Hi, I want us to build a small recirculating chiller that also heats. Research labs need it to feed water or water-glycol at a steady temperature to a reactor jacket, a spectrometer or a chuck. Many benches have no cooling water, so the heat has to go into the room. I expect 1,500 a year. We'd sell it at about €3,500, so it must cost us no more than €1,200 to build. We have our own machine shop, sheet-metal department and refrigeration bay. Castings, mouldings, extrusions, rubber, boards, spinnings and printing come from outside firms.

It should hold any setpoint from -10 to +80 °C within 0.1 °C, in rooms from 10 to 35 °C. I want 500 W of cooling at 20 °C, and still 400 W at 80 °C, because reactions run away when hot. From 20 to 80 °C should take 15 minutes at most with a litre in the customer's loop. The bath holds at least 2.5 litres, and the pump gives at least 250 mbar against a closed valve. Supply is single-phase 230 V from a 16 A socket. Keep it within 260 mm wide, 550 deep with the hose fittings and mains plug, and 700 high, and under 40 kg filled. There's a hand's width free at each side.

Customers' loops come with 12 mm bore hose or M16x1 union nuts on a 60° cone, and the data lead is USB type B. People lean on hoses, so the rear connections must take 100 N. Filling, draining and reading the level happen at the front. It needs an adjustable over-temperature stop that works when the electronics fail, and a 12 mm test finger mustn't reach anything live or turning (IEC 61010). No flammable refrigerant. Service must be able to change the heater or pump parts without opening the refrigerant circuit.

---

## What the numbers ask for

- **Heating.** 3.8 L × 4.19 kJ/kgK × 60 K = 955 kJ. In 900 s that is 1.06 kW. If the cooling kept running, it might draw up to an estimated 740 W, and about 1.8 kW would be needed. I take a 2,000 W heater, and the controller keeps the compressor off until the bath nears its setpoint.
- **Supply.** Heater, compressor, pump and fan draw 8.7 + 2.0 + 0.5 + 0.2 = 11.4 A, or about 2,620 VA at 230 V. A 10 A C14 inlet is too small, so the inlet is a C20.
- **Stability.** 2.8 L of water stores 11.7 kJ/K, so 620 W moves it 0.05 K each second.
- **Hoses.** 100 N acts at the tip of a barb, 59 mm behind its bracket.

## Choices that shape the machine

| Question | Chosen | Alternative | Why it loses |
|---|---|---|---|
| Arrangement | Tank above the refrigeration | Side by side | Insulated tank 190 mm + compressor 140 mm = 330 mm, over the 260 mm limit |
| Holding 0.1 °C | Steady cooling, pulsed heater | Compressor on and off | It would cross the 0.2 K band in 4 s; a compressor can't restart that fast |
| Pump | Immersed, motor above the lid | Sealed pump beside the tank | Only 36 mm is left across the 226 mm cabinet, and its joints lie below the level |
| Coil entry | Through the tank's floor | Through the lid | Lifting the lid would open the refrigerant circuit |
| Expansion | Capillary plus a pulsed injection valve | Electronic expansion valve and driver | Dearer, against the €1,200 aim |
| Cabinet | Punched and bent sheet | Moulded panels | Large tools to pay off over 1,500 a year |

## Cold machinery below

Air enters through front louvres and passes condenser, fan and compressor in line. It leaves at the sides and rear.

The condenser has 73 aluminium fins of 44 × 257.5 mm, about 1.5 m² after the tube holes. The refrigerant is R134a, which doesn't burn. A 9 cm³ compressor feeds a capillary 1.02 m long with a 1.0 mm bore, which should pass about 3.9 g/s. At about 160 kJ/kg that gives 620 W. The pump puts up to 60 W into the bath, which leaves 560 W. An 8 cm³ compressor with 1.25 m of capillary would leave just 500 W, and 490 W with injection running.

With a hot bath, the suction gas would come back hot. The injection valve therefore sends pulses of liquid into the suction accumulator, which cools the gas and parks spare charge. At 20 °C the gas comes back cool, so the controller keeps the valve shut. Suction and discharge lines have loops that give as the compressor rocks on its grommets.

## A tank whose lid carries the service parts

The shell is 170 mm across, in 1.5 mm stainless. From floor to full mark is 140 mm: π × 8.35² × 14.0 cm = 3.07 L, or about 2.8 L after coils and pump. The evaporator has eight turns at 66 mm radius: 3.3 m of 8 mm tube, 0.083 m². Its top lies at 411 mm above the bench, and the heater's pocket at 351 mm. Both are below the low mark at 422 mm.

Pump, heater, probe and float hang from the lid. Six nuts hold it down.

The impeller is 54 mm across. At 2,800 rpm its tip runs at 7.9 m/s, and ½ρu² = 313 mbar. The outlet lies up to 79 mm above the liquid, which costs 8 mbar. A notch in the casing sends a jet past the temperature probe, so the bath stays stirred when the customer's valve is shut.

The ports sit on a tongue of the tank's rim, so a hose load goes into the shell and hardly into the lid's pipes; short silicone hoses link those. On a tongue 93 mm wide and 2 mm thick, 100 N × 92 mm would give 148 MPa, and perhaps 190 MPa locally. Annealed 304 yields at about 210 MPa, which is too close for a hose carrying liquid at 80 °C. The rim with its tongue is therefore 3 mm thick, which brings the local stress to 190 × (2/3)² = 84 MPa. Studs of 15 mm in the rim, and a spacer of only 8 mm at the shield, let the threads stand out of their lock nuts.

## Water kept from mains

A 2 mm aluminium shield stands between tank and boards, and also cools the heater's solid-state relay. A drip tray under the tank drains through the base.

The front dial sets a capillary thermostat with its bulb in a pocket on the heater. Its contact and a 19 bar pressure switch lie in series in the 12 V feed of all relays. Either stops heater, pump and compressor without software.

A soft upright tube behind the front cover fills the tank, shows its level and, bent down, drains it.

## Materials and processes

| Pieces | Material | Process and what it asks |
|---|---|---|
| Front, rear, two identical sides | DC01, 1.2 mm | Turret punch, brake where bent, powder; repeated standard holes |
| Top, tube cover, port plate | DC01, 1.2 mm | Laser, brake where bent, powder |
| Base, deck, shroud, end plates | DX51D, 1.5 mm | Laser, brake; holes clear of bends |
| Splash shield | 5052-H32, 2 mm | Laser, brake |
| Tank sheets | 304 | Laser, rolls or brake where bent, TIG, passivate; seams open to the torch |
| Evaporator, coolant pipes | 316 tube | CNC bending, TIG, passivate |
| Fins; hairpins and lines | 3003-H14; copper | Stamped; bent, expanded, brazed in lapped joints |
| Ports, barbs, union nuts, posts, shaft | 303, 304, 316 | Turned |
| Pump casing, impeller | PPS-GF40 | Moulded; draft, no undercuts |
| Drip tray | ABS | Thermoformed, drilled |
| Gasket, flat foam | Closed-cell EPDM | Steel-rule die |

Bought: compressor, fan, pump motor, heater, valve, accumulator, drier, sensors, thermostat, switches, inlet, display, hoses and fasteners.

## Order of assembly

1. Press nuts and studs into the sheets.
2. Lace, expand and braze the condenser; mount it with shroud, fan and compressor on the base.
3. Weld tank, coil and ports; insulate. Fit deck, tray and tank; braze, leak-test, evacuate and charge.
4. Build up the lid, close it on its gasket and clamp the link hoses.
5. Fit shield, rear and front with their electrics, then the wiring.
6. Close top and sides, add the rear fittings and run against a load.

## Check against the brief

| Target | Verdict |
|---|---|
| 260 × 550 × 700 mm | Met: 233 over screw heads, 486 from cover to mains plug, 620 high |
| 40 kg filled | To be tested: 32.9 kg expected, a hose extra |
| 2.5 L | Met: about 2.8 L at the full mark |
| 500 W at 20 °C | To be tested: 620 W, less up to 60 W from the pump, leaves 560 W with the injection valve shut. The condenser must be tested against the 19 bar switch too, with a hot bath in a 35 °C room: it may have to shed 740 + 350 = 1,090 W below 67 °C, where the switch opens, or 34 W for each kelvin above the room |
| 400 W at 80 °C | To be tested: at least 540 W expected |
| -10 to +80 °C within 0.1 °C, rooms 10 to 35 °C | To be tested; the cooling left at -10 °C in a 35 °C room, after the pump's 60 W, must be worked out first |
| Heat-up in 15 min | To be tested: 955 kJ ÷ 2 kW = 8 min with the compressor off until the bath nears its setpoint, plus losses and metal. With it running, 955 kJ ÷ 1.26 kW = 13 min would leave too little for those |
| 250 mbar | To be tested: about 305 mbar expected at the port |
| 230 V, 16 A socket | Met: 11.4 A |
| Hose, M16x1, USB-B | Met: 12.9 mm barbs for the 12 mm bore, M16x1 ports with a 60° cone, a USB-B socket |
| 100 N on connections | To be tested: about 84 MPa expected in the port tongue, and 100 N × 55 mm ÷ 48 mm³ = about 114 MPa in the overflow tube at its stay, before any notch at the weld. Both yield at about 210 MPa |
| Front filling, draining, level | Met; up to about 0.24 L stays in the tank when the siphon draws air |
| Independent temperature stop | Met in the wiring; trip time to be tested |
| 12 mm finger | Met by size: louvre openings 11 mm high at the face and narrower behind, vents 8 mm square, 7.2 mm round the overflow tube |
| Non-flammable refrigerant | Met |
| Service with the circuit shut | Met: pump and heater come out with the lid, the evaporator stays in the tank |
| €1,200 | Not costed: parts, labour and tools must be priced before release; served by capillary, sheet cabinet, identical sides and few moulds |

Weak spots that I accept, except the refrigerant, which stays open:

- **Energy.** Heating against steady cooling wastes power.
- **Dew.** 10 mm of foam won't keep a -10 °C tank dry in humid rooms, hence the tray.
- **Access.** Reaching the heater means removing top and sides, opening pipe foam and sliding back two hoses.
- **Refrigerant.** R134a has a high warming potential, about 1,430, and some markets restrict it. EU Regulation 2024/573 bars new chillers up to 12 kW with 150 or more from 2027, save where site safety requires them. Either another non-flammable refrigerant is chosen, with compressor and capillary sized anew, or you tell me which markets remain; I don't have that answer yet.

design.py (build123d, millimetres) builds the pieces and their assembly, and ends with product, the parts list, where each made piece names the folder of its shop programs. Its other words: bodies: what moves as one, the first standing still; joins: how the copies of a body hold; joints: a tree, each at 0 in the pose drawn; holds_by: the pair that keeps a setting, or hand, or load; stops: copies that meet at the end of a range; cables: drawn only; order: each copy with the way it comes from, and how far; show: about six seconds of the product at work; yearly: how many are made in a year; spec: the ratings, loads, sizes and flows of such a product; turn: leaves its place by turning; harnesses: wires and cables with their ends, holds and runs, cut to length; fills: oil, gas, sand, potting or vacuum in a vessel, not drawn. Part 1 of 3:

FILE: design.py
"""Recirculating heating and cooling chiller: 500 W of cooling, 2 kW of heating, 2.8 litres."""
from math import cos, radians, sin, sqrt, tan

from build123d import *


# Cabinet
HALF, DEPTH, HEIGHT, FOOT = 113, 390, 620, 16
T, CHASSIS_T = 1.2, 1.5
OUT, IN = HALF - T, HALF - 2 * T  # faces of the flanges under the side panels
SIDE_FLANGE, TOP_FLANGE, FOOT_FLANGE, RIM = 24, 12, 36, 20
BASE_Z = FOOT + T
FLOOR = BASE_Z + CHASSIS_T
CHASSIS_GAP, SIDE_FRONT = 3, 5
CLEAR3, CLEAR4, CLINCH3, CLINCH4, GRIP = 3.4, 4.5, 4.2, 5.4, 0.09
SCREW_Y, TOP_SCREW_Z, LOW_SCREW_Z = (53, 341), 610, 28
EDGE_Y, MID_SCREW_Z = 13, 321
SIDE_SCREWS = [(y, z) for y in SCREW_Y for z in (TOP_SCREW_Z, LOW_SCREW_Z)] + [(y, MID_SCREW_Z) for y in (EDGE_Y, DEPTH - EDGE_Y)]
FOOT_X, FOOT_Y = 96, 21
FEET = [(s * FOOT_X, y) for y in (FOOT_Y, DEPTH - FOOT_Y) for s in (-1, 1)]
VENT = 8
SIDE_VENTS = [((203.5, 544.5), (14.5, 15.3), (19, 7)), ((203.5, 148.5), (14.5, 15.3), (19, 14))]  # middle, pitch, count
REAR_VENTS = [((0, 164), (11, 11), (10, 18))]
LOUVRES, LOUVRE_W, LOUVRE_H, LOUVRE_RISE = ((0, 146.5), (58, 13.8), (3, 16)), 49, 11, 35
DECK_Z, DECK_HALF, DECK_FLANGE, DECK_STUD_Z = 288, IN - 0.25, 27, 307
DECK_TOP = DECK_Z + CHASSIS_T
LUG, LOCK_T = 0.8, 0.5

# Controls, as (x, z)
KEYPAD, KEYPAD_SIZE, KEYPAD_R, FILM, PANE_T = (-26.5, 461), (102.5, 126), 6, 0.28, 0.5
FILM_SIZE = [size - 1 for size in KEYPAD_SIZE]
KEYPAD_PLATE, KEYPAD_PLATE_SIZE, KEYPAD_PLATE_R = (KEYPAD[0], 456.5), (131, 175), 3
DISPLAY, DISPLAY_VIEW, DISPLAY_SIZE, DISPLAY_PINS = (KEYPAD[0], 503.5), (70, 37), (77, 52), 23
ENTER, ARROW_R, KEY_RISE = (KEYPAD[0], 433), 15, 0.7
KEY_FIELD, KEY_FIELD_SIZE = (-15, 430.5), (71, 55)  # here the film is left unglued, so that it gives round the stiff domes
KEYS = [(ENTER, 14), ((0.5, 447), 11.5), ((12.5, 417), 11.5)]
KEYS += [((ENTER[0] + ARROW_R * u, ENTER[1] + ARROW_R * v), 9) for u, v in ((0, 1), (1, 0), (0, -1), (-1, 0))]
DIAL, TICKS, TICK_R, TICK_SIZE = (-60, 461), range(0, 217, 36), 10.5, (3, 1)
GUARD_D, DIAL_D, DIAL_HOLE, MARK_DEPTH = 17, 11.4, 10.5, 0.2
GUARD_L, GUARD_THREAD, DIAL_L, SPINDLE_D, SPINDLE_FLAT = 14, 5, 8, 6, 1.6
TICK_DEPTH, DIAL_SET, RESET_PUSH, BOSS_D, BOSS_L = 0.08, 65, 0.7, 8.6, 5
LIMITER_EARS, LIMITER_STRAP = [(-23, 0), (23, 0)], 1
LIMITER_STUDS = [(DIAL[0] + u, DIAL[1]) for u, v in LIMITER_EARS]
ROCKER, ROCKER_SIZE, ROCKER_HOLE = (-64, 317), (30, 36), (27, 33)
KEYPAD_STUDS = [(KEYPAD[0] + s * 58.5, z) for s in (-1, 1) for z in (376, 514)]
CONTROL_POSTS, STANDOFF = [(-72, 535), (24, 535), (-48, 414), (-3, 429), (24, 409)], 8
BOARD_T, CONTROL_Y, KEYPAD_BACK, KEYPAD_STACK = 1.6, T + PANE_T + STANDOFF, 2 * T + PANE_T, T + PANE_T + FILM

# Fill tube and its cover
TUBE_X, TUBE_Y, TUBE_D, TUBE_BORE, TUBE_TOP, CLIP_Z = 70, -12, 13, 9.5, 600, (372, 560)
ELBOW_D, ELBOW_SEAT, ELBOW_L = 14, 12, 21
LEVEL_MIN, LEVEL_MAX, LEVEL_MARK = 422, 443, (7, 1.2)
LEVELS = [(TUBE_X + 5, LEVEL_MIN + k * (LEVEL_MAX - LEVEL_MIN) / 4) for k in range(5)]
COVER_Z, COVER_H, COVER_DEPTH, COVER_GAP = 227, 386, 27.5, 0.3
COVER_FACE, COVER_HEEL, COVER_LIP, COVER_SLOPE = 13, 42.5, 20, 10  # half widths; slope of the flap
WINDOW_Z, WINDOW_H, WINDOW_SIDE, WINDOW_R = 418.5, 75, 13, 8
PIN_X, PIN_Z, PIN_D, PIN_HEAD, PIN_SEAT, KEY_SLOT, KEYHOLE, COVER_LIFT = 27, (275, 580), 3, 7, 7.2, 4.4, 8.4, 8
COVER_TRAVEL = COVER_LIFT + (KEYHOLE - PIN_D) / 2
COVER_PINS = [(TUBE_X + s * PIN_X, z) for s in (-1, 1) for z in PIN_Z]

# Rear, as (x, z)
PLATE, PLATE_SIZE, REAR_WINDOW = (-4.5, 521.5), (121, 185), (96, 168)
PLATE_SCREWS = [(PLATE[0] + u * 54.5, PLATE[1] + v * 86) for u in (-1, 1) for v in (-1, 1)]
PORT_X, PORT_Y, PORT_Z, OVERFLOW_Z, SYMBOL_Z = (25.5, -29.5), 388, 501, 452.5, 536
INLET, INLET_SIZE, INLET_HOLE = (-89.5, 576), (27, 35), (24.5, 32)  # IEC 60320 C20
USB, USB_HOLE = (89.5, 588.5), (12, 13)  # USB type B
USB_SCREWS = [(USB[0], USB[1] + s * 15) for s in (-1, 1)]
HEX, PORT_THREAD, BORE, HOSE_D, HOSE_BORE = 19, 16, 9, 17, 12  # M16x1 with a 60 degree cone
PORT_END, NUT_FROM, NUT_THREAD, COLLAR_END, NUT_END = 26, 17.5, 27.7, 29.5, 31.5

# Tank, about its own axis
TANK_Y, TANK_R, SHELL_T, PLATE_T, RIM_T, FOAM = 270, 85, 1.5, 2, 3, 10  # the rim carries the hose loads
TRAY_SIZE, TRAY_R, TRAY_H, TRAY_T, TRAY_DRAFT, TRAY_DRAIN, NIPPLE_BORE = (214, 236), 45, 10, 1.5, 10, (-92, 56), 8
TRAY_FLOOR = DECK_TOP + TRAY_T
TANK_Z, PAD_R = TRAY_FLOOR + FOAM + PLATE_T, 98
RIM_Z, MOUTH_R, LID_R, BOLT_R, GASKET_T, GASKET_GAP, STOP_D = 470, 66, 84, 75, 3, 2, 7  # sponge, squeezed by a third onto spacers
SHELL_TOP, LID_Z = RIM_Z - RIM_T, RIM_Z + GASKET_GAP
LID_TOP = LID_Z + PLATE_T
EAR_R, DRAIN_Z, DRAIN_ANGLE, OVERFLOW_ANGLE, STUB_D = 106, 310, 303, 77, 9.53
PIPE_D, PIPE_Y, PIPE_R, RETURN_Z, OVERFLOW_END, PORT_TAIL = 12, 38, 24, 350, DEPTH + 30, 20
PROBE, BULB, FLOAT, LID_STUD = (-47, 20), (44, 0), (-46, -3), (-47, -38)
PROBE_L, BULB_Z, BULB_L, HEATER_END = 115, 311, 190, 24  # the probe ends in the stirring jet, the bulb in the heater's pocket
POCKET_D, POCKET_BORE, POCKET_L, POCKET_FLARE = 8, 6.2, 40, 3
EVAPORATOR = dict(r=66, pitch=10, turns=8, low=327, bend=24, reach=42, start=285, end=245)
HEATER = dict(r=51.5, pitch=10, turns=3, low=310, bend=12, hook=48, run=4, start=260, top=LID_Z - 4)

# Pump
POST_R, POST_D, PUMP_POST, MOTOR_POST, LUG_T, COVER_T = 42, 8, 107, 36, 3, 1.5
PUMP_Z, MOTOR_Z = LID_Z - PUMP_POST - LUG_T, LID_TOP + MOTOR_POST
CHAMBER_R, CHAMBER_H, WALL, SHAFT_HOLE = 32.5, 14, 2.5, 10
JET_W, JET_H = 4, 3  # about 4 l/min stir the tank, also when the outside loop is shut
SPIGOT_Z, SPIGOT_L, LINK_L = PUMP_Z + CHAMBER_H + WALL, 12, 30  # a short hose takes up the riser's welding tolerance
IMPELLER_D, IMPELLER_TOP, HUB_L, BLADES = 54, 13, 8, 6  # about 310 mbar shut off at 2800 rpm
SHAFT_D, SHAFT_FLAT, NOSE_D, NOSE_FLAT, NOSE_L, MOTOR_STUB = 8, 3.5, 6, 2.5, HUB_L - 0.5, 16
SHAFT_PLAY, NOSE_PLAY, SHAFT_LEAD = 0.02, 0.15, 0.4
SHAFT_L = MOTOR_Z - MOTOR_STUB - PUMP_Z - IMPELLER_TOP
SHAFT_END = [(SHAFT_D - 2 * SHAFT_LEAD, SHAFT_L), (SHAFT_D + 1, SHAFT_L - SHAFT_LEAD - 0.5)]
COUPLING_D, COUPLING_L, SET_SCREWS = 18, 28, (-7, 7)
MOTOR_BOX, MOTOR_BOX_Y = (30, 22), -44

# Refrigeration
FIN_X, FIN_Y, FIN_Z, FIN_SIZE = -84, 12, 24, (44, 257.5)
FIN_T, FIN_PITCH, FINS = 0.15, 2.2, 73
FIN_END = FIN_X + (FINS - 1) * FIN_PITCH + FIN_T
SUCTION_D, EVAPORATOR_D, LARGE, SMALL, CAPILLARY_D, LINE_WALL, LAP = 9.53, 8, 7.94, 6.35, 2.2, 0.7, 12
TUBE_PITCH, EXPANDED, MOUTH_X, LINE_X, SLEEVE_T = 25, 8.2, 84, 98, 6
COIL = [(FIN_Y + 11.2 + k % 2 * TUBE_PITCH * cos(radians(30)), FIN_Z + 10 + k * TUBE_PITCH / 2) for k in range(20)]
SHROUD_X, SHROUD_Y, SHROUD_FLANGE = (FIN_X + FIN_END) / 2, 84, 24
SHROUD_HALF = (FIN_END - FIN_X) / 2 + 2 * CHASSIS_T
SHROUD_SCREWS = [(69, 60), (69, 246)]
SHROUD_FEET = [(SHROUD_X + s * 60, SHROUD_Y + 13) for s in (-1, 1)]
FAN_Z, FAN_W, FAN_T, FAN_BORE, FAN_HOLES = 153, 150, 51, 144, [(0, -81), (0, 81)]
COMPRESSOR_Y, GROMMET_H, SLEEVE_H = 278, 12, 18.5
MOUNTS = [(u * 50.8, COMPRESSOR_Y + v * 82.5) for u in (-1, 1) for v in (-1, 1)]
DISCHARGE, SUCTION = (MOUTH_X, 235, 130), (80, 360, 190)
LIQUID_Z, DRIER_Y, DRIER_D, DRIER_L, CROSS_SEAT, CROSS_ARM = COIL[0][1], 52, 19, 88, 6, 14
CROSS_Y = DRIER_Y + DRIER_L + CROSS_SEAT
CAPILLARY_Y, CAPILLARY_R, CAPILLARY_PITCH, CAPILLARY_TURNS = 186, 19, 2.7, 6  # 1.02 m of 1.0 bore pass about 3.9 g/s
CAPILLARY_X = LINE_X - CAPILLARY_TURNS * CAPILLARY_PITCH
VALVE_X, VALVE_FOOT, VALVE_TOP, SWITCH_TOP = 58, 20, 42, 68
INJECTION_D, INJECTION_BORE = 1.9, 0.7  # pulsed more as the bath warms, it cools the suction gas and parks spare charge in the accumulator
ACCUMULATOR, ACCUMULATOR_D, ACCUMULATOR_H = Vector(-81, 164, FLOOR + SLEEVE_T), 42, 145  # it takes the whole charge
ACCUMULATOR_PORTS = [(-4, 11.5), (-4, -11.5), (12, 0)]  # in, out, injection
DRIER_CLIP, COIL_CLIP, CLIP_FOOT = (LINE_X, DRIER_Y + DRIER_L / 2), ((LINE_X + CAPILLARY_X) / 2, CAPILLARY_Y), 16
LINE_SCREWS = [(x - CLIP_FOOT, y) for x, y in (DRIER_CLIP, COIL_CLIP)] + [(VALVE_X, CROSS_Y + VALVE_FOOT)]

# Power side, on the splash shield
SHIELD_Y, SHIELD_T, SHIELD_HALF, SHIELD_TOP, SHIELD_FLANGE, SHIELD_FOOT = 150, 2, 88, 560, 30, 45
SHIELD_FEET = [(x, SHIELD_Y - 37.5) for x in (-35, 20)]
STAY, STAY_W, STAY_GAP = (3.5, LID_Z + 14), 24, 8
POWER, POWER_SIZE, POWER_STANDOFF = (0, 385), (130, 120), 10
POWER_POSTS = [(POWER[0] + u * 60, POWER[1] + v * 55) for u in (-1, 1) for v in (-1, 1)]
RELAY, RELAY_H, RELAY_TERMINALS = (35, 500), 23, [(u, v) for v in (22, -22) for u in (-14, 14)]
RELAY_SCREWS = [(RELAY[0], RELAY[1] + s * 23.8) for s in (-1, 1)]
DECK_BUSHES, SHIELD_BUSHES, BUSH_HOLE = [(-60, 126), (42, 126)], [(-64, 520), (-15, 535)], 22

X, Y, Z = Vector(1, 0, 0), Vector(0, 1, 0), Vector(0, 0, 1)
CUT, STANDING = Mode.SUBTRACT, (Align.CENTER, Align.CENTER, Align.MIN)


def polar(r, angle, z=0):
    return Vector(r * cos(radians(angle)), r * sin(radians(angle)), z)


POSTS = [polar(POST_R, a) for a in (90, 210, 330)]
EARS = [polar(EAR_R, a) for a in range(45, 360, 90)]
RIM_STUDS = [polar(BOLT_R, a) for a in range(30, 360, 60)]
TIE_Y, TIE_H = SHIELD_Y - 17, 4.5
TIES = [*[(Vector(-SHIELD_HALF, TIE_Y, z), -X, way) for z, way in ((545, Y), (455, Z), (378, Z))], (Vector(SHIELD_HALF, TIE_Y, 545), X, Y),
        (Vector(-15, SHIELD_Y - SHIELD_T, 485), -Y, Z), (Vector(-92, 215, DECK_Z), -Z, Y),
        (Vector(SHROUD_X + FAN_W / 2, 120, FAN_Z + 20), X, Z)]  # place, normal, way of the wires
EARTHS = [*[(Vector(-IN, DEPTH - EDGE_Y, z), X, T) for z in (535, 515, 495, 475, 240, 215)], (Vector(-IN, EDGE_Y, 355), X, T),
          *[(Vector(x, SHIELD_Y, z), Y, SHIELD_T) for x, z in ((-66, 475), (-40, 495))],
          *[(Vector(x, y, DECK_Z), -Z, CHASSIS_T) for x, y in ((-60, 370), (-40, 165))]]  # place, normal, sheet


# Features that many pieces share

def rod(d, z0, z1, places=((0, 0),), mode=Mode.ADD):
    with Locations(*places), Locations((0, 0, z0)):
        Cylinder(d / 2, z1 - z0, align=STANDING, mode=mode)


def block(size, z0, z1, places=((0, 0),), mode=Mode.ADD, r=0):
    with BuildPart() as one:
        with BuildSketch(Plane.XY.offset(z0)):
            RectangleRounded(*size, r) if r else Rectangle(*size)
        extrude(amount=z1 - z0)
    with Locations(*places):
        add(one.part, mode=mode)


def hexagon(flats, z0, z1, places=((0, 0),), mode=Mode.ADD):
    with BuildSketch(Plane.XY.offset(z0)) as outline, Locations(*places):
        RegularPolygon(flats / 2, 6, major_radius=False)
    extrude(outline.sketch, z1 - z0, mode=mode)


def holes(d, places, t=3):
    rod(d, 0, t, places, CUT)


def cross_holes(d, places, x0=-HALF, x1=HALF):
    """Holes along x, at (y, z)."""
    with Locations(Plane.YZ.offset(x0)), Locations(*places):
        Cylinder(d / 2, x1 - x0, align=STANDING, mode=CUT)


def grid(middle, pitch, count):
    return [Vector(middle) + p.position for p in GridLocations(*pitch, *count).local_locations]


def flange(start, end, t, height):
    """Bends a flange up (down if negative) from a sheet that lies left of the edge; inside radius t."""
    edge = Vector(end) - Vector(start)
    out = edge.cross(Z)
    with BuildSketch(Plane(Vector(start) + Z * t / 2, out, out.cross(Z * height))) as section:
        with Locations((0, 1.5 * t)):
            Circle(2 * t)
            Circle(t, mode=CUT)
            Rectangle(2 * t, 2 * t, align=(Align.MIN, Align.MAX), mode=Mode.INTERSECT)
        with Locations((t, 1.5 * t)):
            Rectangle(t, abs(height) - 2 * t, align=Align.MIN)
    extrude(section.sketch, edge.length, edge.normalized())


def tray(half, y0, y1, t, sides, near=0, far=0, inset=0):
    """A sheet by its outside sizes, with flanges of the given heights and open corners."""
    x, y0, y1 = half - 2 * t, y0 + 2 * t * bool(near), y1 - 2 * t * bool(far)
    block((2 * x, y1 - y0), 0, t, [(0, (y0 + y1) / 2)])
    a, b = (inset, DEPTH - inset) if inset else (y0, y1)
    for start, end, height in ((x, a), (x, b), sides), ((-x, b), (-x, a), sides), ((-x, y0), (x, y0), near), ((x, y1), (-x, y1), far):
        if height:
            flange(start, end, t, height)


def turned(profile, mode=Mode.ADD):
    """Revolves a run of (diameter, z), closed along the axis."""
    with BuildSketch(Plane.XZ) as section:
        Polygon((0, profile[0][1]), *[(d / 2, z) for d, z in profile if d], (0, profile[-1][1]), align=None)
    revolve(section.sketch, Axis.Z, mode=mode)


def tapped(d, core, z, depth):
    """A blind tapped hole on the axis, from z; the drill goes one diameter further."""
    way = 1 if depth > 0 else -1
    floor = z + depth + way * d
    turned([(d, z), (d, z + depth), (core, z + depth), (core, floor), (0, floor + way * 0.3 * core)], CUT)


def tube(path, d, wall=0):
    with BuildPart() as part:
        with BuildSketch(Plane(path @ 0, z_dir=path % 0)):
            Circle(d / 2)
            if wall:
                Circle(d / 2 - wall, mode=CUT)
        sweep(path=path)
    return part.part


def bent(corners, radius):
    with BuildLine(mode=Mode.PRIVATE) as path:
        FilletPolyline(corners, radius=radius)
    return path.wire()


def arcs(curve, pairs, first, last):
    """Follows a helix or spline with pairs of tangent arcs, entering along first and leaving along last."""
    marks = [k / pairs for k in (0.15, *range(1, pairs), pairs - 0.15)]
    stations = [(curve @ 0, first), *[(curve @ u, curve % u) for u in marks], (curve @ 1, last)]
    for (a, s), (b, t) in zip(stations, stations[1:]):
        along, turn = (b - a).dot(s + t), 2 - 2 * s.dot(t)
        arm = (sqrt(along**2 + turn * (b - a).length**2) - along) / turn
        middle = (a + b + (s - t) * arm) / 2
        TangentArc(a, middle, tangent=s)
        TangentArc(middle, b, tangent=b - t * arm - middle)


def heater_path(r, pitch, turns, low, bend, hook, run, start, top):
    """Down from the lid, round the helix to the bottom, inward, and up again inside it."""
    high = low + turns * pitch
    with BuildLine(mode=Mode.PRIVATE) as path:
        FilletPolyline((r, -run - bend, top), (r, -run - bend, high), (r, 0, high), radius=bend)
        arcs(Pos(Z=high) * Rot(X=180) * Edge.make_helix(pitch, high - low, r, lefthand=True), 2 * turns, Y, Y)
        corner = Vector(r, run + bend * tan(radians(hook / 2)), low)
        leg = corner + polar(corner.Y + bend, hook + 90)
        FilletPolyline((r, 0, low), corner, leg, (leg.X, leg.Y, top), radius=bend)
    return path.wire().rotate(Axis.Z, start)


def evaporator_path(r, pitch, turns, low, bend, reach, start, end):
    """Up through the tank's floor, round the helix to the top, and down again outside it."""
    high = low + turns * pitch
    with BuildLine(mode=Mode.PRIVATE) as path:
        FilletPolyline((r, -reach, end), (r, -reach, low), (r, 0, low), radius=bend)
        arcs(Pos(Z=low) * Edge.make_helix(pitch, high - low, r), 2 * turns, Y, Y)
        FilletPolyline((r, 0, high), (r, reach, high), (r, reach, end), radius=bend)
    return path.wire().rotate(Axis.Z, start)


def legs(path):
    return [Vector((path @ end).X, (path @ end).Y) for end in (0, 1)]


# Cabinet: front and rear panels are drawn in (x, z), their own +z toward the front; side panels in (y, z)

def make_front_panel():
    with BuildPart() as louvre:
        with Locations(Pos(0, -LOUVRE_H / 2, T / 2) * Rot(X=-LOUVRE_RISE)):
            Box(LOUVRE_W, LOUVRE_H, T, align=(Align.CENTER, Align.MIN, Align.CENTER))
    with BuildPart() as part:
        tray(OUT, FOOT, HEIGHT - T, T, -SIDE_FLANGE, -FOOT_FLANGE, -TOP_FLANGE)
        block(KEYPAD_SIZE, 0, T, [KEYPAD], CUT, KEYPAD_R)
        block(ROCKER_HOLE, 0, T, [ROCKER], CUT)
        holes(ELBOW_D + 0.5, [(TUBE_X, DRAIN_Z)])
        block(LEVEL_MARK, T - MARK_DEPTH, T, LEVELS, CUT)
        holes(3, KEYPAD_STUDS)
        holes(PIN_SEAT, COVER_PINS)
        holes(CLINCH3, [(TUBE_X, z) for z in CLIP_Z])
        cross_holes(CLINCH4, [(MID_SCREW_Z, T - EDGE_Y)])
        cross_holes(4, [(DECK_STUD_Z, T - EDGE_Y)])
        cross_holes(4, [(p.Z, T - p.Y) for p, *_ in EARTHS[6:7]], x1=0)
        with Locations(Plane.XZ.offset(-BASE_Z)):
            holes(CLEAR4, [(s * FOOT_X, T - FOOT_Y) for s in (-1, 1)])
        block((LOUVRE_W, LOUVRE_H), 0, T, grid(*LOUVRES), CUT)
        with Locations(grid(*LOUVRES)):
            add(louvre.part)
    return part.part


def make_rear_panel():
    with BuildPart() as part:
        tray(OUT, FOOT, HEIGHT - T, T, SIDE_FLANGE, FOOT_FLANGE, TOP_FLANGE)
        block(REAR_WINDOW, 0, T, [PLATE], CUT, KEYPAD_R)
        block(INLET_HOLE, 0, T, [INLET], CUT)
        block(USB_HOLE, 0, T, [USB], CUT)
        holes(CLEAR3, USB_SCREWS)
        holes(CLINCH4, PLATE_SCREWS)
        cross_holes(CLINCH4, [(MID_SCREW_Z, EDGE_Y)])
        cross_holes(4, [(DECK_STUD_Z, EDGE_Y)])
        cross_holes(4, [(p.Z, DEPTH - p.Y) for p, *_ in EARTHS[:6]], x1=0)
        with Locations(Plane.XZ.offset(-BASE_Z)):
            holes(CLEAR4, [(s * FOOT_X, FOOT_Y) for s in (-1, 1)])
        block((VENT, VENT), 0, T, grid(*REAR_VENTS[0]), CUT)
    return part.part


def make_side_panel():
    with BuildPart() as part:
        block((DEPTH - SIDE_FRONT, HEIGHT - FOOT - 1), 0, T, [((DEPTH + SIDE_FRONT) / 2, (HEIGHT + FOOT) / 2)])
        holes(CLEAR4 + 0.5, SIDE_SCREWS)
        for field in SIDE_VENTS:
            block((VENT, VENT), 0, T, grid(*field), CUT)
    return part.part


def make_top():
    """It laps the top flanges of front and rear panel, so that spills run off outside."""
    with BuildPart() as part:
        tray(OUT, T, DEPTH, T, -RIM, inset=SIDE_FLANGE + 1)
        cross_holes(CLINCH4, [(y, TOP_SCREW_Z - HEIGHT + T) for y in SCREW_Y])
    return part.part


def make_base():
    with BuildPart() as part:
        tray(OUT, CHASSIS_GAP, DEPTH - CHASSIS_GAP, CHASSIS_T, RIM, TOP_FLANGE, TOP_FLANGE, inset=SIDE_FLANGE + 1)
        holes(CLINCH4, FEET + LINE_SCREWS)
        holes(6.6, [(ACCUMULATOR.X, ACCUMULATOR.Y)])
        holes(TUBE_D + 2, [Y * TANK_Y + TRAY_DRAIN])
        holes(4, SHROUD_FEET)
        holes(6, MOUNTS)
        cross_holes(CLINCH4, [(y, LOW_SCREW_Z - BASE_Z) for y in SCREW_Y])
    return part.part


def make_deck():
    with BuildPart() as part:
        tray(DECK_HALF, CHASSIS_GAP, DEPTH - CHASSIS_GAP, CHASSIS_T, DECK_FLANGE)
        holes(CLEAR4, SHROUD_FEET)
        holes(CLINCH4, SHIELD_FEET + [ear + Y * TANK_Y for ear in EARS])
        holes(BUSH_HOLE, DECK_BUSHES + [COIL_IN, COIL_OUT, Y * TANK_Y + TRAY_DRAIN])
        holes(4, [(p.X, p.Y) for p, *_ in EARTHS[9:]])
        with BuildSketch(Plane.YZ), Locations([(y, DECK_STUD_Z - DECK_Z) for y in (0, DEPTH)]):
            SlotCenterToCenter(2 * EDGE_Y, CLEAR4)  # the panels' studs slide in from the ends
        extrude(amount=HALF, both=True, mode=CUT)
    return part.part


def tray_form(inset, top=TRAY_H):
    """The drip tray as a solid, less inset all round."""
    slope = tan(radians(TRAY_DRAFT))
    grow, collar = (top - TRAY_H) * slope - inset, BUSH_HOLE / 2 + inset + TRAY_H * slope
    with BuildPart(mode=Mode.PRIVATE) as form:
        with BuildSketch(Plane.XY.offset(top)):
            RectangleRounded(*[size + 2 * grow for size in TRAY_SIZE], TRAY_R + grow)
        extrude(amount=inset - top, taper=TRAY_DRAFT)
        with Locations(COIL_LEGS):
            Cone(collar, collar - top * slope, top, align=STANDING, mode=CUT)
        fillet(form.edges().group_by(Axis.Z)[0], 2 * TRAY_T - inset)
    return form.part


def make_drip_tray():
    """Lies under the whole wet side, with a collar round each leg of the evaporator"""
    with BuildPart() as part:
        add(tray_form(0))
        add(tray_form(TRAY_T), mode=CUT)
        holes(CLEAR4, EARS)
        holes(NIPPLE_BORE, [TRAY_DRAIN])
    return part.part


def make_port_plate():
    slit = 0.9
    arrow = [(-5.5, -1.3), (1.5, -1.3), (1.5, -3), (5.5, 0), (1.5, 3), (1.5, 1.3), (-5.5, 1.3)]
    corner = [(0.5, 5.5), (0.5, 5.5 - slit), (5 - slit, 5.5 - slit), (5 - slit, 0.5), (5, 0.5), (5, 5.5)]
    gate = [(-0.5, 5.5), (-5, 5.5), (-5, 2.8), (slit - 5, 2.8), (slit - 5, 5.5 - slit), (-0.5, 5.5 - slit)]
    weir = [(0.5, 9), (0.5, 9 - slit), (8 - slit, 9 - slit), (8 - slit, slit), (4.4, slit), (4.4, 3.4), (5.9, 5.6), (5.1, 6.1),
            (4.4 - slit, 3.7), (4.4 - slit, -2.5), (4.4, -2.5), (4.4, 0), (8, 0), (8, 9)]
    with BuildSketch() as vessel:
        Polygon(corner, align=None)
        Polygon(gate, align=None)
        mirror(about=Plane.XZ)
    with BuildSketch() as overflow:
        Polygon(weir, align=None)
        mirror(about=Plane.YZ)
    with BuildPart() as part:
        block(PLATE_SIZE, 0, T, [PLATE], r=4)
        holes(CLEAR4, PLATE_SCREWS)
        holes(26, [(x, PORT_Z) for x in PORT_X])
        holes(24, [(PORT_X[0], OVERFLOW_Z)])
        with BuildSketch():
            with Locations([(x, SYMBOL_Z) for x in PORT_X]):
                add(vessel.sketch)
            with Locations((-10, OVERFLOW_Z)):
                add(overflow.sketch)
            with Locations(Location((PORT_X[0] - 4.6, SYMBOL_Z), 180), Pos(PORT_X[1] - 3.8, SYMBOL_Z), Location((-10, OVERFLOW_Z - 3), -90)):
                Polygon(arrow, align=None)
        extrude(amount=T, mode=CUT)
    return part.part


def make_tube_cover():
    """Stands on z = 0, with its two return flanges on y = 0."""
    outside = [(COVER_HEEL, 0), (-COVER_HEEL, 0), (-COVER_FACE, -COVER_DEPTH), (COVER_FACE, -COVER_DEPTH)]
    facet = Vector(COVER_HEEL - COVER_FACE, COVER_DEPTH).normalized()
    hinge = Axis((0, 2 * T - COVER_DEPTH, COVER_H), X)
    roof = Plane(Pos(hinge.position) * Rot(X=COVER_SLOPE))
    neck, reach = COVER_FACE - 1.5, COVER_DEPTH - 2 * T
    with BuildPart() as part:
        with BuildSketch() as section:
            Polygon(outside, align=None)
            fillet(section.vertices(), 2 * T)
            offset(amount=-T, mode=CUT)
            Rectangle(2 * COVER_LIP, 4 * T, mode=CUT)
        extrude(amount=COVER_H + 10)
        split(bisect_by=roof, keep=Keep.BOTTOM)
        block((2 * neck, T), COVER_H - 2, COVER_H, [(0, T / 2 - COVER_DEPTH)])
        with BuildSketch(Plane.XY.offset(COVER_H)), Locations((0, T / 2 - COVER_DEPTH)):
            Rectangle(2 * neck, T)
        revolve(axis=hinge.reverse(), revolution_arc=90 - COVER_SLOPE)
        with BuildSketch(roof.offset(T)):
            wing = [(neck, 0), (neck, 1), (COVER_FACE + 3, 1), (COVER_HEEL - 3.5, reach - 3), (COVER_HEEL - 3.5, reach)]
            Polygon(wing + [(-x, y) for x, y in wing[::-1]], align=None)
        extrude(amount=T)
        with BuildSketch(Plane((COVER_FACE, -COVER_DEPTH, WINDOW_Z - COVER_Z), facet, facet.cross(Z))):
            RectangleRounded(2 * WINDOW_SIDE, WINDOW_H, WINDOW_R)
        mirror(extrude(amount=2 * T, both=True, mode=CUT), Plane.YZ, mode=CUT)
        with Locations((0, -COVER_DEPTH, WINDOW_Z - COVER_Z)):
            Box(2 * COVER_FACE, 4 * T, WINDOW_H, mode=CUT)
        with BuildSketch(Plane.XZ), Locations([(x - TUBE_X, z - COVER_Z - COVER_LIFT) for x, z in COVER_PINS]):
            Circle(KEYHOLE / 2)  # keyholes
            SlotCenterPoint((0, COVER_LIFT / 2), (0, COVER_LIFT - (KEY_SLOT - PIN_D) / 2), KEY_SLOT)
        extrude(amount=T, mode=CUT)
    return part.part


def keypad_layer(t):
    block(KEYPAD_PLATE_SIZE, 0, t, [KEYPAD_PLATE], r=KEYPAD_PLATE_R)
    holes(CLEAR3, KEYPAD_STUDS)
    holes(DIAL_HOLE, [DIAL])


def make_keypad_plate():
    with BuildPart() as part:
        keypad_layer(T)
        holes(8, [place for place, d in KEYS])
        block([s + 1 for s in DISPLAY_SIZE], 0, T, [DISPLAY], CUT, 1)
        holes(CLINCH3, CONTROL_POSTS)
        holes(3, LIMITER_STUDS)
    return part.part


def make_keypad_pane():
    """The keypad's clear layer: unbroken over the display, and clamped all round behind the front panel."""
    with BuildPart() as part:
        keypad_layer(PANE_T)
        block(KEY_FIELD_SIZE, 0, PANE_T, [KEY_FIELD], CUT, KEYPAD_R)
    return part.part


def key_domes(z, mode=Mode.ADD):
    for place, d in KEYS:
        with Locations((*place, z)):
            Cone(d / 2, d / 2 - 2, KEY_RISE, align=STANDING, mode=mode)


def make_keypad():
    with BuildPart() as part:
        block(FILM_SIZE, 0, FILM, [KEYPAD], r=KEYPAD_R)
        key_domes(FILM)
        key_domes(0, CUT)
        block(DISPLAY_VIEW, 0, FILM, [DISPLAY], CUT, 1)  # the pane shows here
        holes(DIAL_HOLE, [DIAL])
        block(TICK_SIZE, FILM - TICK_DEPTH, FILM, [Location(Vector(DIAL) + polar(TICK_R, a), a) for a in TICKS], CUT, 0.45)
    return part.part


def make_dial_guard():
    """Screws on the limiter's M10x1 bush and seals the keypad round it."""
    with BuildPart() as part:
        turned([(GUARD_D, 0), (GUARD_D - 1.6, GUARD_L)])
        fillet(part.edges().sort_by(Axis.Z)[-1], 0.8)
        turned([(10, 0), (10, GUARD_THREAD), (12, GUARD_THREAD), (12.3, GUARD_L)], CUT)
    return part.part


def flatted(d, flat, z0, z1, mode=Mode.ADD):
    """A round with one flat toward +x."""
    with BuildSketch(Plane.XY.offset(z0)) as section:
        Circle(d / 2)
        split(bisect_by=Plane.YZ.offset(flat), keep=Keep.BOTTOM)
    extrude(section.sketch, z1 - z0, mode=mode)


def make_dial():
    with BuildPart() as part:
        turned([(BOSS_D - 0.1, 0), (BOSS_D, BOSS_L), (DIAL_D, BOSS_L), (DIAL_D - 0.2, DIAL_L)])
        fillet(part.edges().sort_by(Axis.Z)[-1], 0.6)
        flatted(SPINDLE_D - GRIP, SPINDLE_FLAT - GRIP / 2, 0, BOSS_L, CUT)
        block((7.5, 1.2), DIAL_L - 1.2, DIAL_L, [Rot(Z=DIAL_SET)], CUT)
        block((1, DIAL_D), 0, BOSS_L, mode=CUT)  # a steel ring shuts the slit boss on the spindle
    return part.part


def make_splash_shield():
    """Keeps the wet side from the boards, and spreads the heat of the heater's relay."""
    with BuildPart() as part:
        tray(SHIELD_HALF, DECK_TOP, SHIELD_TOP, SHIELD_T, SHIELD_FLANGE, SHIELD_FOOT)
        holes(CLINCH3, POWER_POSTS)
        holes(CLINCH4, RELAY_SCREWS)
        holes(CLEAR4 + 1, [STAY])
        holes(BUSH_HOLE, SHIELD_BUSHES)
        holes(18, [(TUBE_X, DRAIN_Z)])
        holes(4, [(p.X, p.Z) for p, *_ in EARTHS[7:9]])
        with Locations(Plane.XZ.offset(-DECK_TOP - SHIELD_T)):
            holes(CLEAR4, [(x, SHIELD_Y - y) for x, y in SHIELD_FEET])
            holes(BUSH_HOLE + 6, [(x, SHIELD_Y - y) for x, y in DECK_BUSHES])
    return part.part


def make_control_board():
    """Its parts face the rear, so that its x is the product's -x."""
    with BuildPart() as part:
        block((107, 136), 0, BOARD_T, [(24.5, 472)], r=2)
        block((50, 35), 0, BOARD_T, [(5 - DIAL[0], DIAL[1])], CUT, 2)
        block((10, 10), 0, BOARD_T, [(-x, z) for x, z in (LIMITER_STUDS[1], KEYPAD_STUDS[3])], CUT, 1.5)  # room for a nut driver
        holes(3.2, [(-x, z) for x, z in CONTROL_POSTS])
    return part.part


def make_power_board():
    with BuildPart() as part:
        block(POWER_SIZE, 0, BOARD_T, [POWER], r=2)
        holes(3.2, POWER_POSTS)
    return part.part


# Condenser: plates and fins are drawn in (y, z)

def make_fin_pack():
    with BuildPart() as part:
        with Locations([(FIN_Y, FIN_Z, k * FIN_PITCH) for k in range(FINS)]):
            Box(*FIN_SIZE, FIN_T, align=Align.MIN)
        rod(EXPANDED + 2 * FIN_T, 0, FIN_END - FIN_X, COIL)
        holes(EXPANDED, COIL, FIN_END - FIN_X)
    return part.part


def end_plate(baffle):
    """The baffle reaches to the cabinet's side, so that the fan's warm air can't return to the front."""
    near, far, top = FIN_Y + CHASSIS_T, SHROUD_Y - 3.5, DECK_Z - 0.5
    with BuildPart() as part:
        block((far - near, top - FLOOR), 0, CHASSIS_T, [((near + far) / 2, (top + FLOOR) / 2)])
        flange((near, top), (near, FLOOR), CHASSIS_T, baffle)
        holes(EXPANDED, COIL)
        holes(CLINCH4, SHROUD_SCREWS)
    return part.part


def make_left_end_plate():
    return end_plate(1 - IN - FIN_X)


def make_right_end_plate():
    return end_plate(IN - 1 - FIN_END)


def make_shroud():
    with BuildPart() as part:
        tray(SHROUD_HALF, FLOOR, DECK_Z, CHASSIS_T, SHROUD_FLANGE, -SHROUD_FLANGE, -SHROUD_FLANGE)
        holes(FAN_BORE, [(0, FAN_Z)])
        holes(CLINCH4, [(x, FAN_Z + z) for x, z in FAN_HOLES])
        cross_holes(CLEAR4, [(z, SHROUD_Y - y) for y, z in SHROUD_SCREWS])
        for d, z in (CLEAR4, FLOOR + CHASSIS_T), (CLINCH4, DECK_Z):
            with Locations(Plane.XZ.offset(-z)):
                holes(d, [(x - SHROUD_X, SHROUD_Y - y) for x, y in SHROUD_FEET])
    return part.part


# Bent tubes: centre line, diameter, wall

def u_path(leg):
    with BuildLine(mode=Mode.PRIVATE) as path:
        Line((leg, 0), (0, 0))
        TangentArc((0, 0), (0, TUBE_PITCH), tangent=-X)
        Line((0, TUBE_PITCH), (leg, TUBE_PITCH))
    return path.wire()


def capillary_path():
    end, up = EVAPORATOR["end"], Vector(CAPILLARY_X, CAPILLARY_Y + CAPILLARY_R + 4)
    with BuildLine(mode=Mode.PRIVATE) as path:
        Line((LINE_X, CROSS_Y + CROSS_SEAT - 2, LIQUID_Z), (LINE_X, CAPILLARY_Y, LIQUID_Z))
        helix = Edge.make_helix(CAPILLARY_PITCH, LINE_X - CAPILLARY_X, CAPILLARY_R, lefthand=True)
        arcs(Plane((LINE_X, CAPILLARY_Y, LIQUID_Z + CAPILLARY_R), -Z, -X) * helix, 2 * CAPILLARY_TURNS, Y, Y)
        FilletPolyline((CAPILLARY_X, CAPILLARY_Y, LIQUID_Z), up + Z * LIQUID_Z, up + Z * (end - 22), COIL_IN + Z * (end - 22), COIL_IN + Z * (end + 15), radius=8)
    return path.wire()


def hoop(a, b, top, *between):
    """Up from a, across at the height top, and down to b."""
    return [a, *[Vector(*tuple(p)[:2], top) for p in (a, *between, b)], b]


def pipe_path(z, short=PORT_TAIL + 2):
    return bent([(0, 0, z), (0, 0, PORT_Z), (0, PORT_Y - short - TANK_Y - PIPE_Y, PORT_Z)], PIPE_R)


COIL_LEGS = legs(evaporator_path(**EVAPORATOR))
COIL_OUT, COIL_IN = [leg + Y * TANK_Y for leg in COIL_LEGS]
HEATER_LEGS = legs(heater_path(**HEATER))
HAIRPIN_X, RETURN_X = FIN_X - 5, MOUTH_X + 4
VAPOUR_IN, VAPOUR_OUT, INJECTION = [ACCUMULATOR + (*port, ACCUMULATOR_H) for port in ACCUMULATOR_PORTS]
VAPOUR_Z, SUCTION_LOOP = 218, (255, (SUCTION[0], VAPOUR_OUT.Y))
DISCHARGE_LOOP = [COIL[-1], (275, COIL[-1][1]), (275, 70), (DISCHARGE[1], 70), DISCHARGE[1:]]  # both loops give as the compressor rocks
DRAIN_BEND = polar(TUBE_X / cos(radians(DRAIN_ANGLE)), DRAIN_ANGLE)
OVERFLOW_BEND = polar(PORT_X[0] / cos(radians(OVERFLOW_ANGLE)), OVERFLOW_ANGLE)
TUBES = {
    "hairpin": (u_path(MOUTH_X - HAIRPIN_X), LARGE, LINE_WALL),
    "return_bend": (u_path(RETURN_X - MOUTH_X + LAP), SMALL, LINE_WALL),
    "discharge_line": (bent([(MOUTH_X - LAP, *COIL[-1]), *[(LINE_X, *p) for p in DISCHARGE_LOOP], (MOUTH_X - LAP, *DISCHARGE[1:])], TUBE_PITCH / 2), SMALL, LINE_WALL),
    "liquid_line": (bent([(MOUTH_X - LAP, *COIL[0]), (LINE_X, *COIL[0]), (LINE_X, DRIER_Y + LAP, LIQUID_Z)], TUBE_PITCH / 2), SMALL, LINE_WALL),
    "capillary": (capillary_path(), CAPILLARY_D, 0.6),
    "injection_tube": (bent([(VALVE_X - 16, CROSS_Y, LIQUID_Z), *hoop((ACCUMULATOR.X + 22, CROSS_Y, LIQUID_Z), INJECTION - Z * 5, INJECTION.Z + 25)], 8),
                       INJECTION_D, (INJECTION_D - INJECTION_BORE) / 2),
    "evaporator": (evaporator_path(**EVAPORATOR), EVAPORATOR_D, 1),
    "vapour_line": (bent(hoop(COIL_OUT + Z * (EVAPORATOR["end"] + LAP), VAPOUR_IN, VAPOUR_Z), PIPE_R), SUCTION_D, LINE_WALL),
    "suction_line": (bent(hoop(VAPOUR_OUT, Vector(SUCTION) - Z * LAP, *SUCTION_LOOP), PIPE_R), SUCTION_D, LINE_WALL),
    "riser": (pipe_path(SPIGOT_Z + LINK_L - SPIGOT_L), PIPE_D, (PIPE_D - BORE) / 2),
    "return_pipe": (pipe_path(RETURN_Z), PIPE_D, (PIPE_D - BORE) / 2),
    "overflow_tube": (bent([polar(TANK_R - 3, OVERFLOW_ANGLE), OVERFLOW_BEND, (PORT_X[0], OVERFLOW_END - TANK_Y)], 40), STUB_D, 0.9),
    "drain_pipe": (bent([polar(TANK_R - 3, DRAIN_ANGLE), DRAIN_BEND, (TUBE_X, ELBOW_SEAT + 1 - TANK_Y)], 40), STUB_D, 0.9),
}


def make_hairpin():
    """Laced with play, then expanded into fins and end plates; the mouths are sized back for brazing."""
    span, places = (FIN_X - HAIRPIN_X - 3, FIN_END - HAIRPIN_X + 3), [(0, 0), (TUBE_PITCH, 0)]
    with BuildPart() as part:
        add(tube(*TUBES["hairpin"]))
        with Locations(Plane.YZ):
            rod(EXPANDED, *span, places)
            rod(sqrt(EXPANDED**2 - 4 * LINE_WALL * (LARGE - LINE_WALL)), *span, places, CUT)
    return part.part


def make_return_bend():
    return tube(*TUBES["return_bend"])


def make_discharge_line():
    return tube(*TUBES["discharge_line"])


def make_liquid_line():
    return tube(*TUBES["liquid_line"])


def make_capillary():
    return tube(*TUBES["capillary"])


def make_evaporator():
    return tube(*TUBES["evaporator"])


def make_injection_tube():
    return tube(*TUBES["injection_tube"])


def make_vapour_line():
    return tube(*TUBES["vapour_line"])


def make_drain_pipe():
    return tube(*TUBES["drain_pipe"])


def make_suction_line():
    return tube(*TUBES["suction_line"])


def make_riser():
    return tube(*TUBES["riser"])


def make_return_pipe():
    return tube(*TUBES["return_pipe"])


def make_overflow_tube():
    return tube(*TUBES["overflow_tube"])


# Tank

TANK_STUBS = [(DRAIN_ANGLE, DRAIN_Z - TANK_Z), (OVERFLOW_ANGLE, OVERFLOW_Z - TANK_Z)]
SHELL_H, STUB_HOLE, NOTCH_W, COLLAR_H = SHELL_TOP - TANK_Z, 9.7, 11, LID_TOP + FOAM - SHELL_TOP
NOTCHES = [(DRAIN_ANGLE, 0, DRAIN_Z - TANK_Z + NOTCH_W / 2), (OVERFLOW_ANGLE, SHELL_H, OVERFLOW_Z - SHELL_TOP - NOTCH_W / 2)]  # angle, edge, depth


def make_tank_shell():
    with BuildPart() as part:
        rod(2 * TANK_R, 0, SHELL_H)
        rod(2 * (TANK_R - SHELL_T), 0, SHELL_H, mode=CUT)
        for angle, z in TANK_STUBS:
            with Locations(Rot(Z=angle)):
                cross_holes(STUB_HOLE, [(0, z)], x0=0)
    return part.part


def make_tank_floor():
    with BuildPart() as part:
        with BuildSketch():
            Circle(TANK_R + FOAM)
            with Locations([Location(ear * 0.9, X.get_signed_angle(ear, Z)) for ear in EARS]):
                SlotCenterToCenter(EAR_R / 5, 22)
        extrude(amount=PLATE_T)
        holes(CLEAR4, EARS)
        holes(EVAPORATOR_D + 0.3, COIL_LEGS)
    return part.part


def make_tank_rim():
    """A tongue runs to the rear and turns up to carry the ports; a tab at the front stays the shield."""
    tab = TANK_Y - SHIELD_Y - STAY_GAP - 2 * RIM_T
    left, right, end = PORT_X[1] - 19, PORT_X[0] + 19, PORT_Y - TANK_Y - 2 * RIM_T
    with BuildPart() as part:
        rod(2 * TANK_R, 0, RIM_T)
        block((right - left, end), 0, RIM_T, [((left + right) / 2, end / 2)])
        flange((right, end), (left, end), RIM_T, PORT_Z - SHELL_TOP + 19)
        block((STAY_W, tab), 0, RIM_T, [(STAY[0], -tab / 2)])
        flange((STAY[0] - STAY_W / 2, -tab), (STAY[0] + STAY_W / 2, -tab), RIM_T, STAY[1] - SHELL_TOP + 8)
        holes(2 * MOUTH_R, [(0, 0)])
        holes(4, RIM_STUDS)
        with Locations(Plane.XZ.offset(TANK_Y - PORT_Y)):
            holes(15.2, [(x, PORT_Z - SHELL_TOP) for x in PORT_X])
        with Locations(Plane.XZ.offset(tab + RIM_T)):
            holes(CLEAR4 + 0.5, [(STAY[0], STAY[1] - SHELL_TOP)])
    return part.part


def make_overflow_stay():
    """Hangs from the rim and takes a knock on the overflow tube off the thin shell."""
    top = SHELL_TOP - OVERFLOW_Z
    with BuildPart() as part:
        block((20, top + 10), 0, PLATE_T, [(0, (top - 10) / 2)])
        holes(STUB_HOLE, [(0, 0)])
    return part.part


def make_gasket():
    with BuildPart() as part:
        rod(2 * LID_R, 0, GASKET_T)
        holes(2 * MOUTH_R, [(0, 0)])
        holes(STOP_D + 0.5, RIM_STUDS)
    return part.part


def make_tank_lid():
    """Lifts out through the cabinet's top with pump, heater and sensors; the evaporator stays in the tank."""
    with BuildPart() as part:
        rod(2 * LID_R, 0, PLATE_T)
        holes(CLEAR4 + 0.5, RIM_STUDS)
        holes(CLEAR4, POSTS)
        holes(SHAFT_D + 1, [(0, 0)])
        holes(PIPE_D + 0.2, [(x, PIPE_Y) for x in PORT_X])
        holes(12.4, HEATER_LEGS)
        holes(10.4, [PROBE, BULB, FLOAT])
        holes(4, [LID_STUD])
    return part.part


def make_lid_foam():
    with BuildPart() as part:
        rod(2 * TANK_R, 0, FOAM)
        for d, places in ((22, [(0, 0)]), (21, HEATER_LEGS), (18.5, [FLOAT]), (16.5, [PROBE, BULB]), (14, [(x, PIPE_Y) for x in PORT_X]),
                          (10, POSTS + RIM_STUDS), (8, [LID_STUD])):
            holes(d, places, FOAM)
    return part.part


def make_foam_collar():
    """Notched for the rim's tongue and tab."""
    with BuildPart() as part:
        add(ring(2 * TANK_R, 2 * (TANK_R + FOAM), COLLAR_H))
        for x, width, way in (sum(PORT_X) / 2, PORT_X[0] - PORT_X[1] + 38, 1), (STAY[0], STAY_W, -1):
            block((width, EAR_R), 0, RIM_T, [(x, way * EAR_R / 2)], CUT)
    return part.part


def make_foam_jacket():
    with BuildPart() as part:
        rod(2 * (TANK_R + FOAM), 0, SHELL_H)
        rod(2 * TANK_R, 0, SHELL_H, mode=CUT)
        half = NOTCH_W / 2 / radians(TANK_R + FOAM / 2)
        for angle, z, depth in NOTCHES:
            with BuildSketch(Plane.XY.offset(z)):
                Polygon((0, 0), polar(EAR_R, angle - half), polar(EAR_R, angle + half), align=None)
            extrude(amount=depth, mode=CUT)
    return part.part


def make_foam_pad():
    with BuildPart() as part:
        rod(2 * PAD_R, 0, FOAM)
        holes(30, COIL_LEGS, FOAM)
    return part.part


# Turned pieces: runs of (diameter, z)

CONE = 2 * tan(radians(30))
PORT = [(11, -PORT_TAIL), (12.8, 2 - PORT_TAIL), (PIPE_D, 3 - PORT_TAIL), (PIPE_D, -5), (15, -5), (15, 0), (17, 0), (17, 11), (HEX - 0.4, 11), (22.2, 12),
        (22.2, 15), (HEX - 0.4, 16), (14.4, 16), (14.4, 18), (PORT_THREAD, 18), (PORT_THREAD, PORT_END - 0.7), (PORT_THREAD - 1.4, PORT_END)]
PORT_BORE = [(BORE, -PORT_TAIL), (BORE, PORT_END - (13 - BORE) / CONE), (13, PORT_END)]

BARB = [(13 - 2 * CONE, PORT_END - 2), (14.5, PORT_END + 1.5 / CONE), (14.5, COLLAR_END), (HOSE_BORE, COLLAR_END), (HOSE_BORE, 48), (12.9, 50), (10.8, 59)]
UNION = [(HEX - 0.4, NUT_FROM), (22.2, NUT_FROM + 1), (22.2, NUT_END - 1), (HEX - 0.4, NUT_END)]
UNION_BORE = [(PORT_THREAD, NUT_FROM), (PORT_THREAD, NUT_THREAD), (15, NUT_THREAD), (15, COLLAR_END), (13, COLLAR_END), (13, NUT_END)]
BUSH, BUSH_BORE = [(5.3, -10), (5.9, -9.7), (5.9, 0), (8.5, 0), (8.5, 3)], CAPILLARY_D + 0.1
COVER_PIN = [(9.5, -2.2), (9.5, -T), (PIN_SEAT - 0.1, -T), (PIN_SEAT - 0.1, 0), (PIN_D, 0), (PIN_D, 2), (PIN_HEAD, 2), (PIN_HEAD - 1, 3.3)]
POST_STUD, THREAD_L = 10, 11
PUMP_POST_RUN = [(POST_D, 0), (POST_D, PUMP_POST), (3, PUMP_POST), (3, PUMP_POST + 1.5), (4, PUMP_POST + 1.5),
                 (4, PUMP_POST + POST_STUD - 0.5), (3, PUMP_POST + POST_STUD)]


def make_port():
    with BuildPart() as part:
        turned(PORT)
        hexagon(HEX, -PORT_TAIL, PORT_END, mode=Mode.INTERSECT)
        turned(PORT_BORE, CUT)
    return part.part


def make_union_nut():
    with BuildPart() as part:
        turned(UNION)
        hexagon(HEX, NUT_FROM, NUT_END, mode=Mode.INTERSECT)
        turned(UNION_BORE, CUT)
    return part.part


def bored(profile, d):
    with BuildPart() as part:
        turned(profile)
        Hole(d / 2)
    return part.part


def make_hose_barb():
    with BuildPart() as part:
        turned(BARB)
        rod(BORE, BARB[0][1], BARB[-1][1], mode=CUT)
    return part.part


def make_cover_pin():
    return solid(COVER_PIN)


def make_capillary_bush():
    return bored(BUSH, BUSH_BORE)


# Pump

def make_pump_post():
    with BuildPart() as part:
        turned(PUMP_POST_RUN)
        tapped(4, 3.3, 0, THREAD_L)
    return part.part


def make_motor_post():
    with BuildPart() as part:
        rod(POST_D + 2, 0, MOTOR_POST)
        tapped(4, 3.3, 0, THREAD_L)
        tapped(4, 3.3, MOTOR_POST, -THREAD_L)
    return part.part


def make_pump_shaft():
    with BuildPart() as part:
        rod(SHAFT_D - SHAFT_PLAY, 0, SHAFT_L - COUPLING_L / 2)
        flatted(SHAFT_D - SHAFT_PLAY, SHAFT_FLAT, SHAFT_L - COUPLING_L / 2, SHAFT_L)
        turned([(SHAFT_D + 1, 0), *SHAFT_END[::-1]], Mode.INTERSECT)
        flatted(NOSE_D - NOSE_PLAY, NOSE_FLAT - NOSE_PLAY / 2, -NOSE_L, 0)
        tapped(3, 2.5, -NOSE_L, NOSE_L + 1)
    return part.part


def make_coupling():
    """It also flings off what creeps up the shaft."""
    with BuildPart() as part:
        Cylinder(COUPLING_D / 2, COUPLING_L)
        chamfer(part.edges().filter_by(GeomType.CIRCLE), 0.5)
        Hole(SHAFT_D / 2)
        cross_holes(4, [(0, z) for z in SET_SCREWS], x0=0)
    return part.part


def volute(wall):
    """The chamber and its tangential outlet, grown by wall."""
    with BuildSketch(mode=Mode.PRIVATE) as outline:
        Circle(CHAMBER_R + wall)
        SlotCenterPoint((PORT_X[0], PIPE_Y / 2), (PORT_X[0], PIPE_Y), PIPE_D + 1.5 + 2 * wall)
    return outline.sketch


def pump_lugs(t):
    with BuildSketch() as lugs, PolarLocations(POST_R - 5, 3, 90):
        SlotCenterToCenter(10, 12)
    extrude(lugs.sketch, t, taper=1 if t == LUG_T else 0)


def jet(mode):
    """A slanted notch in the casing's rim, which the cover closes."""
    block((12, JET_W), 0, JET_H, [(5 - CHAMBER_R, PROBE[1])], mode)


def make_pump_casing():
    roof = CHAMBER_H + WALL
    with BuildPart() as part:
        extrude(volute(WALL), roof, taper=1)
        pump_lugs(LUG_T)
        with Locations((PORT_X[0], PIPE_Y, roof)):
            Cone(PIPE_D / 2 + 0.1, PIPE_D / 2 - 0.1, SPIGOT_L, align=STANDING)
        with BuildPart(mode=CUT) as chamber:
            extrude(volute(0), CHAMBER_H, taper=1)
            fillet(chamber.edges().group_by(Axis.Z)[-1], 0.8)
        with Locations((PORT_X[0], PIPE_Y, CHAMBER_H)):
            Cone(BORE / 2 - 0.3, BORE / 2 - 0.1, WALL + SPIGOT_L, align=STANDING, mode=CUT)
        rod(SHAFT_HOLE, CHAMBER_H, roof, mode=CUT)
        jet(CUT)
        holes(CLEAR4, POSTS)
    return part.part


def make_pump_cover():
    with BuildPart() as part:
        extrude(volute(WALL), COVER_T)
        pump_lugs(COVER_T)
        holes(22, [(0, 0)])
        holes(CLEAR4, POSTS)
    return part.part


def make_impeller():
    """The blades hang down from z = 0. It is open on both sides, so that the casing's shaft hole sees no pressure."""
    with BuildPart() as part:
        rod(26, -WALL, 0)
        turned([(11, -HUB_L), (11.4, -WALL)])
        with BuildSketch(Plane.XY.offset(-WALL).reverse()) as blades, PolarLocations(IMPELLER_D / 2 - 10, BLADES):
            SlotOverall(20, WALL)
        extrude(amount=IMPELLER_TOP - WALL - 1, taper=1)
        extrude(blades.sketch, -WALL)
        flatted(NOSE_D, NOSE_FLAT, -HUB_L, 0, CUT)
    return part.part


# Bought parts, to their outside sizes

def ring(bore, d, h):
    return bored([(d, 0), (d, h)], bore)


def make_screw(d, length):
    head, high = {3: (5.6, 2.4), 4: (8, 3.1)}[d]
    with BuildPart() as part:
        rod(head, 0, high)
        fillet(part.edges().sort_by(Axis.Z)[-1], 0.6 * high)
        rod(d, -length, 0)
        block((d, d / 5), high / 2, high, [Rot(Z=0), Rot(Z=90)], CUT)
    return part.part


def make_nut(d, flats, h):
    with BuildPart() as part:
        hexagon(flats, 0, h)
        Hole(d / 2)
    return part.part


def make_lock_nut(d, flats, h):
    with BuildPart() as part:
        hexagon(flats, 0, h)
        turned([(0.94 * flats, h), (0.8 * flats, h + 1.8)])
        Hole(d / 2)
    return part.part


def make_clinch_nut(d):
    shank, body, high = {3: (CLINCH3, 6.3, 1.5), 4: (CLINCH4, 7.9, 2)}[d]
    return bored([(shank, -0.9), (shank, 0), (body, 0), (body, high)], d)
